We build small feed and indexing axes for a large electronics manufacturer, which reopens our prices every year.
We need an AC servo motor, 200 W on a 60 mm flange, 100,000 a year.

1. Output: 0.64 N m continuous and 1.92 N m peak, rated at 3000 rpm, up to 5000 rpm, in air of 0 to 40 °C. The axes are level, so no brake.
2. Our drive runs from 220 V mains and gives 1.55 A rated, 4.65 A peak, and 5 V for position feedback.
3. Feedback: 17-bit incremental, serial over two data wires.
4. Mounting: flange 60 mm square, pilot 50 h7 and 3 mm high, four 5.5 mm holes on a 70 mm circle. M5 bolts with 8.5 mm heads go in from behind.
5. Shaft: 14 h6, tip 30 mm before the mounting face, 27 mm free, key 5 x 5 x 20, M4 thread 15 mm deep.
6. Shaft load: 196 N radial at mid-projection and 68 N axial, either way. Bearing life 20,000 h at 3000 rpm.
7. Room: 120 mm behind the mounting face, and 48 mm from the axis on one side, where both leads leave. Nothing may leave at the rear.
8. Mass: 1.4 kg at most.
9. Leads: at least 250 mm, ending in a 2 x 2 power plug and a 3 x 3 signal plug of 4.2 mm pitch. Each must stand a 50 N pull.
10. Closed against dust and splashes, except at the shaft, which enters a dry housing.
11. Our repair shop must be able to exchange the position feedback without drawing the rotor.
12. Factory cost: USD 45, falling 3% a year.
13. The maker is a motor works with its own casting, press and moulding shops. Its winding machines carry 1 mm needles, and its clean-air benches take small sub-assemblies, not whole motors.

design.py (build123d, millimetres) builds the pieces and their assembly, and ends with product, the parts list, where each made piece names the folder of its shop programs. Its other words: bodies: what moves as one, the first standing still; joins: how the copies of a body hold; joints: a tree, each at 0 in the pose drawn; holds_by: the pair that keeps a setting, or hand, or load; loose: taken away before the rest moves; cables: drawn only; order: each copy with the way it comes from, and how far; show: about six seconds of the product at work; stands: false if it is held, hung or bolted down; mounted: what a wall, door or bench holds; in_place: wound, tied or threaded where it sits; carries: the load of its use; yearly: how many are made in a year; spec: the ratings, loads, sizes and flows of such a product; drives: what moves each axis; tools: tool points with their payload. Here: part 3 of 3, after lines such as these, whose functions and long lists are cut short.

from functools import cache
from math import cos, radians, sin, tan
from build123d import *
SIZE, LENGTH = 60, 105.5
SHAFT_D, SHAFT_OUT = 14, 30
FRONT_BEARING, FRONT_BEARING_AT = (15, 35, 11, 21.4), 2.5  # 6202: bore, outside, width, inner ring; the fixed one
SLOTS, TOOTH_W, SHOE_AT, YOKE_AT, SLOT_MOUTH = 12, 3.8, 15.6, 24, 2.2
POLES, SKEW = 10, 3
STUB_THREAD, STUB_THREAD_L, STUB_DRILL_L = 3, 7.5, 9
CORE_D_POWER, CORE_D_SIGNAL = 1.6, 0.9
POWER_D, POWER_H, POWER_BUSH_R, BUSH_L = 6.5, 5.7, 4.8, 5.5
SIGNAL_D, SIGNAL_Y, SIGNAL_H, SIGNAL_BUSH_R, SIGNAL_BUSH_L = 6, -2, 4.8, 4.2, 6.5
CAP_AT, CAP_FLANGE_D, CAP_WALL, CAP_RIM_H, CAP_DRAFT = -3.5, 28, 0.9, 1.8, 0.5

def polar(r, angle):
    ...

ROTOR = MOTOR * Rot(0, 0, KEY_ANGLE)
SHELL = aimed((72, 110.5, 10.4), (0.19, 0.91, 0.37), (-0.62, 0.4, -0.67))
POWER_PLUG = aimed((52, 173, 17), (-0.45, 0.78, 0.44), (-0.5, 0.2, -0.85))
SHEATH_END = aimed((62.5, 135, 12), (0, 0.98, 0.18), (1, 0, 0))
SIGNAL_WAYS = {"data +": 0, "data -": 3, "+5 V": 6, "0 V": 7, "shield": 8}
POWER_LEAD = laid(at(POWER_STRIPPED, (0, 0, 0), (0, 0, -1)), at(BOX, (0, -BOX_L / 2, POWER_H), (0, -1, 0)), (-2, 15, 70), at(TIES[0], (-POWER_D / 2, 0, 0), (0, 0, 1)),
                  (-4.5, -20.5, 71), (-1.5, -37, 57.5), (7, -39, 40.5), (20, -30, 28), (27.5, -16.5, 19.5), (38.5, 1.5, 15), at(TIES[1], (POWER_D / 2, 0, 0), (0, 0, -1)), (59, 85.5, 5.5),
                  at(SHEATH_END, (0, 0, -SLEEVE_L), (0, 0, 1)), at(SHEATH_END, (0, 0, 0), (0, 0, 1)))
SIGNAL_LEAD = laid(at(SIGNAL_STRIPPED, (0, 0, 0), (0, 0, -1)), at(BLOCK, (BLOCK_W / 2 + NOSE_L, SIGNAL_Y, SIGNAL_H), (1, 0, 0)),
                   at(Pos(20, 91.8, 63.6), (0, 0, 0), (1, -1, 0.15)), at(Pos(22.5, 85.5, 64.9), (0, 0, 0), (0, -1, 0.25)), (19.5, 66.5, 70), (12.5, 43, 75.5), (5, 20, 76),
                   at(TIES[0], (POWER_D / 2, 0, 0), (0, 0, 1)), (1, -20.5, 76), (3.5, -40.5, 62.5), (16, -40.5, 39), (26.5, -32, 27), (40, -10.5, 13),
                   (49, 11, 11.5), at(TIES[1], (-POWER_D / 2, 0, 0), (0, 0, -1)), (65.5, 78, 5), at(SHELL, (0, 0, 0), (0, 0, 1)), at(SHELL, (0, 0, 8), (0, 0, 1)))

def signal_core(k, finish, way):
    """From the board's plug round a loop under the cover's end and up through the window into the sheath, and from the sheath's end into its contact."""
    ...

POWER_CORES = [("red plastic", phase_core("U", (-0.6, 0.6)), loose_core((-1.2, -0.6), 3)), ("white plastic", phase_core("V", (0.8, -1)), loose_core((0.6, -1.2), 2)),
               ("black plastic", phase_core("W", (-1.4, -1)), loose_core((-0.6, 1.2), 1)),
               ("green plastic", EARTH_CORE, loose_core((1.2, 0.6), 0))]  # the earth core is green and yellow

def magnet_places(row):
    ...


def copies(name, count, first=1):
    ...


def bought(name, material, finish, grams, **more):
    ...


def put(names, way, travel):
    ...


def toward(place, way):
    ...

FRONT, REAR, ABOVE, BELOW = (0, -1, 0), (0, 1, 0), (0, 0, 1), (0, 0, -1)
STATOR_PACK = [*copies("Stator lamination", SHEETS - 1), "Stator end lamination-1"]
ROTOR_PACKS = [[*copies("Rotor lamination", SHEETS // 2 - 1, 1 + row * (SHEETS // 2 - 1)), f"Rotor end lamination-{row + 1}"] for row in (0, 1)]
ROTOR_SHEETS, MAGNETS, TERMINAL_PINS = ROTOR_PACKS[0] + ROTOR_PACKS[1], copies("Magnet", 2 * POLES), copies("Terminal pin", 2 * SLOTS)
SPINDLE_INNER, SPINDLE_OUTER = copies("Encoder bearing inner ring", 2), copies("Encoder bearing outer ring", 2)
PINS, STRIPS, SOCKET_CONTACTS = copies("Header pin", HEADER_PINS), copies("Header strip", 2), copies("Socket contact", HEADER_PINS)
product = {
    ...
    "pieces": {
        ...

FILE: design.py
        "Cable tie": bought("cable tie 2.5 x 100", "PA6", "black plastic", 0.2, flexible=True),
        "Sealing washer": bought("nylon sealing washer ISO 7092 2.5", "PA6", "black plastic", 0.01),
        # Every screw in metal but the earth screw is set with thread-locking compound, which is no piece
        "Plate screw": {"bought": "ISO7045 M3x8", "finish": "blackened steel"},  # tightened to 0.6 N m
        "Bracket screw": {"bought": "ISO4762 M3x12", "finish": "blackened steel"},
        "Cover screw": {"bought": "ISO4762 M3x30", "finish": "blackened steel"},
        "Body screw": {"bought": "ISO7045 M2x4"},
        "Spring screw": {"bought": "ISO4762 M2.5x6"},
        "Board screw": {"bought": "ISO7045 M2x14"},
        "Exit screw": {"bought": "ISO7045 M2.5x12", "finish": "blackened steel"},
        "Earth screw": {"bought": "ISO7045 M3x4"},
        "Hub screw": {"bought": f"ISO4762 M{STUB_THREAD}x10"},  # tightened to 0.5 N m and no more, since the taper swells the hub under its bearings
        "Shell screw": {"bought": "ISO7045 M2x10", "finish": "blackened steel"},
        "Shell nut": {"bought": "ISO4032 M2", "finish": "blackened steel"},
    },
    "bodies": {
        "frame": ["Frame-1"],
        "rotor": ["Shaft-1", "Key-1", *ROTOR_SHEETS, *MAGNETS, "Magnet band-1", "Balance ring-1", "Balance ring-2", "Front bearing inner ring-1", "Rear bearing inner ring-1",
                  "Circlip-1", "Disc hub-1", "Hub screw-1", "Code disc-1", *SPINDLE_INNER],
        "cap": ["Shaft cap-1"],
    },
    "joins": [
        *[[sheet, after, "press"] for pack in (STATOR_PACK, *ROTOR_PACKS) for sheet, after in zip(pack, pack[1:])],  # the interlocks
        *[[sheet, "Frame-1", "press"] for sheet in STATOR_PACK],  # the frame is heated to 180 C, which opens it to 0.12 of play, and shrunk on
        *[[coil, "Insulator-2", "linked"] for coil in copies("Coil", SLOTS)],
        *[join for k, pin in enumerate(TERMINAL_PINS) for join in ([pin, "Insulator-2", "press"], [pin, f"Coil-{k // 2 + 1}", "solder"], [pin, "Connection board-1", "solder"])],
        *[["Potting-1", wetted, "glue"] for wetted in ("Frame-1", "Insulator-1", "Insulator-2")],
        *[[sheet, "Shaft-1", "press"] for sheet in ROTOR_SHEETS],
        # Each magnet is bonded to the ring at its end, and also to every sheet under it
        *[[magnet, f"Balance ring-{1 + k // POLES}", "glue"] for k, magnet in enumerate(MAGNETS)],
        *[["Magnet band-1", magnet, "tie"] for magnet in MAGNETS],
        ["Balance ring-1", ROTOR_PACKS[0][0], "glue"], ["Balance ring-2", ROTOR_PACKS[1][0], "glue"],
        *[[ring, "Shaft-1", "press"] for ring in ("Balance ring-1", "Balance ring-2", "Front bearing inner ring-1", "Rear bearing inner ring-1", "Key-1")],
        ["Circlip-1", "Shaft-1", "snap"],
        *[[ring, "Disc hub-1", "glue"] for ring in SPINDLE_INNER], *[[ring, "Encoder body-1", "glue"] for ring in SPINDLE_OUTER],  # retaining compound for 150 C
        ["Code disc-1", "Disc hub-1", "glue"], ["Receiver board-1", "Encoder body-1", "glue"], ["Mask-1", "Receiver-1", "glue"],
        ["Receiver-1", "Receiver board-1", "solder"], *[[pin, "Receiver board-1", "solder"] for pin in PINS],
        *[[part, "Encoder board-1", "solder"] for part in ("Light source-1", "Board socket-1", *SOCKET_CONTACTS)],
        *[[contact, "Header socket-1", "press"] for contact in SOCKET_CONTACTS], *[[pin, strip, "press"] for pin in PINS for strip in STRIPS],
        ["Board plug-1", "Board socket-1", "press"],  # it is pushed in and latches
        *[[contact, "Power plug-1", "snap"] for contact in copies("Contact", 4)],
        *[[contact, "Encoder plug-1", "snap"] for contact in copies("Signal contact", 5)],
    ],
    "joints": [
        {"name": "shaft", "type": "hinge", "on": "frame", "moves": "rotor", "at": [0, FRONT_BEARING_AT, SIZE / 2], "axis": list(FRONT)},
        {"name": "cap", "type": "slide", "on": "rotor", "moves": "cap", "at": [0, CAP_AT, SIZE / 2], "axis": list(FRONT), "range": [0, 50], "loose": True, "holds_by": ["Shaft cap-1", "Shaft-1"]},
    ],
    "drives": [{"joint": "shaft", "by": ["Coil-1", "Magnet-1"], "rated": 0.64, "peak": 1.92, "speed": 5000 * 6, "brake": False}],
    "tools": [{"on": "Shaft-1", "at": [0, -SHAFT_OUT / 2, SIZE / 2], "payload_kg": 20}],

    # Supply: the separate drive gives U, V, W (from 220 V mains; 1.55 A rated, 4.65 A peak) and the encoder's 5 V at 0.1 A; it also holds the fuse, the overload trip and the stop circuit.
    # Power plug 1 U red, 2 V white, 3 W black -> power lead, 0.5 mm2 -> connection board -> four coils a phase, in star. 4 earth -> lug on the frame.
    # Encoder plug 1 and 4 RS-485 data, 7 +5 V, 8 0 V, 9 shield -> encoder lead -> board plug -> encoder board -> 5 V for the light source, 3.3 V for controller and receiver.
    "cables": [
        {"d": POWER_D, "finish": "black plastic", "through": POWER_LEAD},
        {"d": SIGNAL_D, "finish": "black rubber", "through": SIGNAL_LEAD},
        *[{"d": CORE_D_POWER, "finish": finish, "through": way} for finish, *lengths in POWER_CORES for way in lengths],
        *[core for k, (finish, way) in enumerate(zip(("blue plastic", "white plastic", "red plastic", "black plastic", "grey plastic"), SIGNAL_WAYS.values())) for core in signal_core(k, finish, way)],
    ],
    "order": [
        put("Frame-1", ABOVE, 70),
        # The die stacks the packs: each leaves it as one solid piece.
        *[{"group": name, "steps": [put(sheet, way, 5) for sheet in pack]} for name, pack, way in (("stator pack", STATOR_PACK, REAR), ("front pack", ROTOR_PACKS[0], REAR), ("rear pack", ROTOR_PACKS[1], FRONT))],
        {"group": "rear insulator", "steps": [put("Insulator-2", REAR, 5), put(TERMINAL_PINS, REAR, 10)]},
        {"group": "stator", "steps": [
            put("@stator pack", REAR, 5),
            put(copies("Slot liner", SLOTS), REAR, 40),
            put("Insulator-1", FRONT, 20), put("@rear insulator", REAR, 20),
            {"put": copies("Coil", SLOTS), "in_place": "wound"},
            put("Connection board-1", REAR, 10)]},
        put("@stator", REAR, 60),
        # Each lead comes as a tested harness, with its seal, ferrule and plug on it. The phase cores pass the window with the grommet, and are soldered before the resin covers them.
        put("Power seal-1", ABOVE, 15), put("Power ferrule-1", ABOVE, 15),
        {"put": ["Potting-1"], "in_place": "poured"},
        {"group": "bracket", "steps": [put("Rear bracket-1", REAR, 20), put("Frame O-ring-1", FRONT, 10), put("Cover O-ring-1", REAR, 10), put("Wave washer-1", FRONT, 15)]},
        put("@bracket", REAR, 15),
        put(copies("Bracket screw", 4), REAR, 20),
        {"group": "rotor", "steps": [
            put("Shaft-1", FRONT, 10), put("Balance ring-1", REAR, 75),
            put("@front pack", REAR, 70), put("@rear pack", REAR, 55),
            *[put(magnet, toward(ROTOR, (*polar(1, a), 0)), 10) for magnet, (a, _) in zip(MAGNETS, magnet_places(0) + magnet_places(1))],
            {"put": ["Magnet band-1"], "in_place": "wound"},
            put("Balance ring-2", REAR, 45),
            put(["Front bearing inner ring-1", "Front bearing outer ring-1"], FRONT, 50), put("Circlip-1", FRONT, 40),
            put(["Rear bearing inner ring-1", "Rear bearing outer ring-1"], REAR, 30)]},
        put("@rotor", FRONT, 100),
        put("Front plate-1", FRONT, 40), put(copies("Plate screw", 3), FRONT, 15),
        put("Earth lug-1", ABOVE, 15), put("Lock washer-1", ABOVE, 15), put("Earth screw-1", ABOVE, 15),
        put("Power box-1", ABOVE, 20), put(copies("Sealing washer", 2), ABOVE, 10), put(copies("Exit screw", 2), ABOVE, 20),
        {"group": "receiver", "steps": [put("Receiver board-1", REAR, 5), put("Receiver-1", REAR, 5), put("Mask-1", REAR, 5), put(PINS + STRIPS, REAR, 5)]},
        # Both inner rings slide on in retaining compound, which cures with a 10 N weight on the second: that preloads the pair across the shim.
        {"group": "spindle", "steps": [put("Disc hub-1", REAR, 5), put([SPINDLE_INNER[1], SPINDLE_OUTER[1]], FRONT, 12), put("Bearing shim-1", FRONT, 8), put([SPINDLE_INNER[0], SPINDLE_OUTER[0]], FRONT, 8)]},
        {"group": "board", "steps": [put("Encoder board-1", REAR, 5), put("Board socket-1", REAR, 5), put("Light source-1", FRONT, 10), put(["Header socket-1", *SOCKET_CONTACTS], FRONT, 10)]},
        # The encoder is built and closed in clean air. Disc and receiver go on in wet UV adhesive.
        # With the spindle turning, the disc is nudged under a camera until its tracks run true within 0.002 (33 seconds of arc), and cured;
        # then the receiver is steered by its header until sine and cosine are full and a quarter line apart, and cured.
        {"group": "encoder", "steps": [
            put("Encoder body-1", REAR, 5), put("@spindle", REAR, 15), put("@receiver", REAR, 15), put("Code disc-1", REAR, 10),
            put("Encoder ring-1", REAR, 20), put("@board", REAR, 12), put(copies("Board screw", 2), REAR, 20),
            put("Encoder spring-1", FRONT, 10), put(copies("Body screw", 2), FRONT, 10)]},
        put("@encoder", REAR, 20), put("Hub screw-1", REAR, 25), put(copies("Spring screw", 2), REAR, 25), put("Board plug-1", BELOW, 12),
        # The shaft is turned past the index, then locked with direct current: the count there, and that at each edge of the commutation tracks, go into the board's memory.
        # The board plug has already passed the cover's window
        put("Encoder cover-1", REAR, 35), put(copies("Cover screw", 4), REAR, 40),
        put("Encoder seal-1", ABOVE, 15), put("Encoder ferrule-1", ABOVE, 15), put("Encoder block-1", ABOVE, 20), put(copies("Sealing washer", 2, 3), ABOVE, 10), put(copies("Exit screw", 2, 3), ABOVE, 20),
        # The harnesses' far ends are listed here, though they are made up beforehand
        put("Shrink sleeve-1", toward(SHEATH_END, (0, 0, 1)), 20),
        put("Power plug-1", ABOVE, 30), put(copies("Contact", 4), toward(POWER_PLUG, (0, 0, -1)), 22),
        put("Encoder plug-1", ABOVE, 30), put(copies("Signal contact", 5), toward(SHELL, (0, 0, -1)), 22),
        put("Clamp shell-1", toward(SHELL, (0, 1, 0)), 12), put("Clamp shell-2", toward(SHELL, (0, -1, 0)), 12),
        put("Shell nut-1", toward(SHELL, (0, 1, 0)), 6), put("Shell nut-2", toward(SHELL, (0, -1, 0)), 6),
        put("Shell screw-1", toward(SHELL, (0, 1, 0)), 14), put("Shell screw-2", toward(SHELL, (0, -1, 0)), 14),
        {"put": copies("Cable tie", 2), "in_place": "tied"},
        put("Key-1", toward(ROTOR, (1, 0, 0)), 10), put("Shaft cap-1", FRONT, 35),
    ],
    "show": [*[{"move": {"shaft": angle}, "seconds": 0.6} for angle in (90, 180, 270)], {"move": {"shaft": 1440}, "seconds": 2.4, "steady": True}, {"move": {"shaft": 0}, "seconds": 1.8}],
    "stands": False,
    "mounted": ["Frame-1"],
    "carries": [{"on": ["Shaft-1"], "newtons": 196}, {"on": ["Shaft-1"], "newtons": 68, "way": list(REAR)}],
    "spec": {"grams": 1200, "volts": 220, "watts": 200, "mates": [["Frame-1", "PCD 70"], ["Shaft-1", "M4"]], "loads": [{"joint": "shaft", "newton_metres": 1.92}]},
}
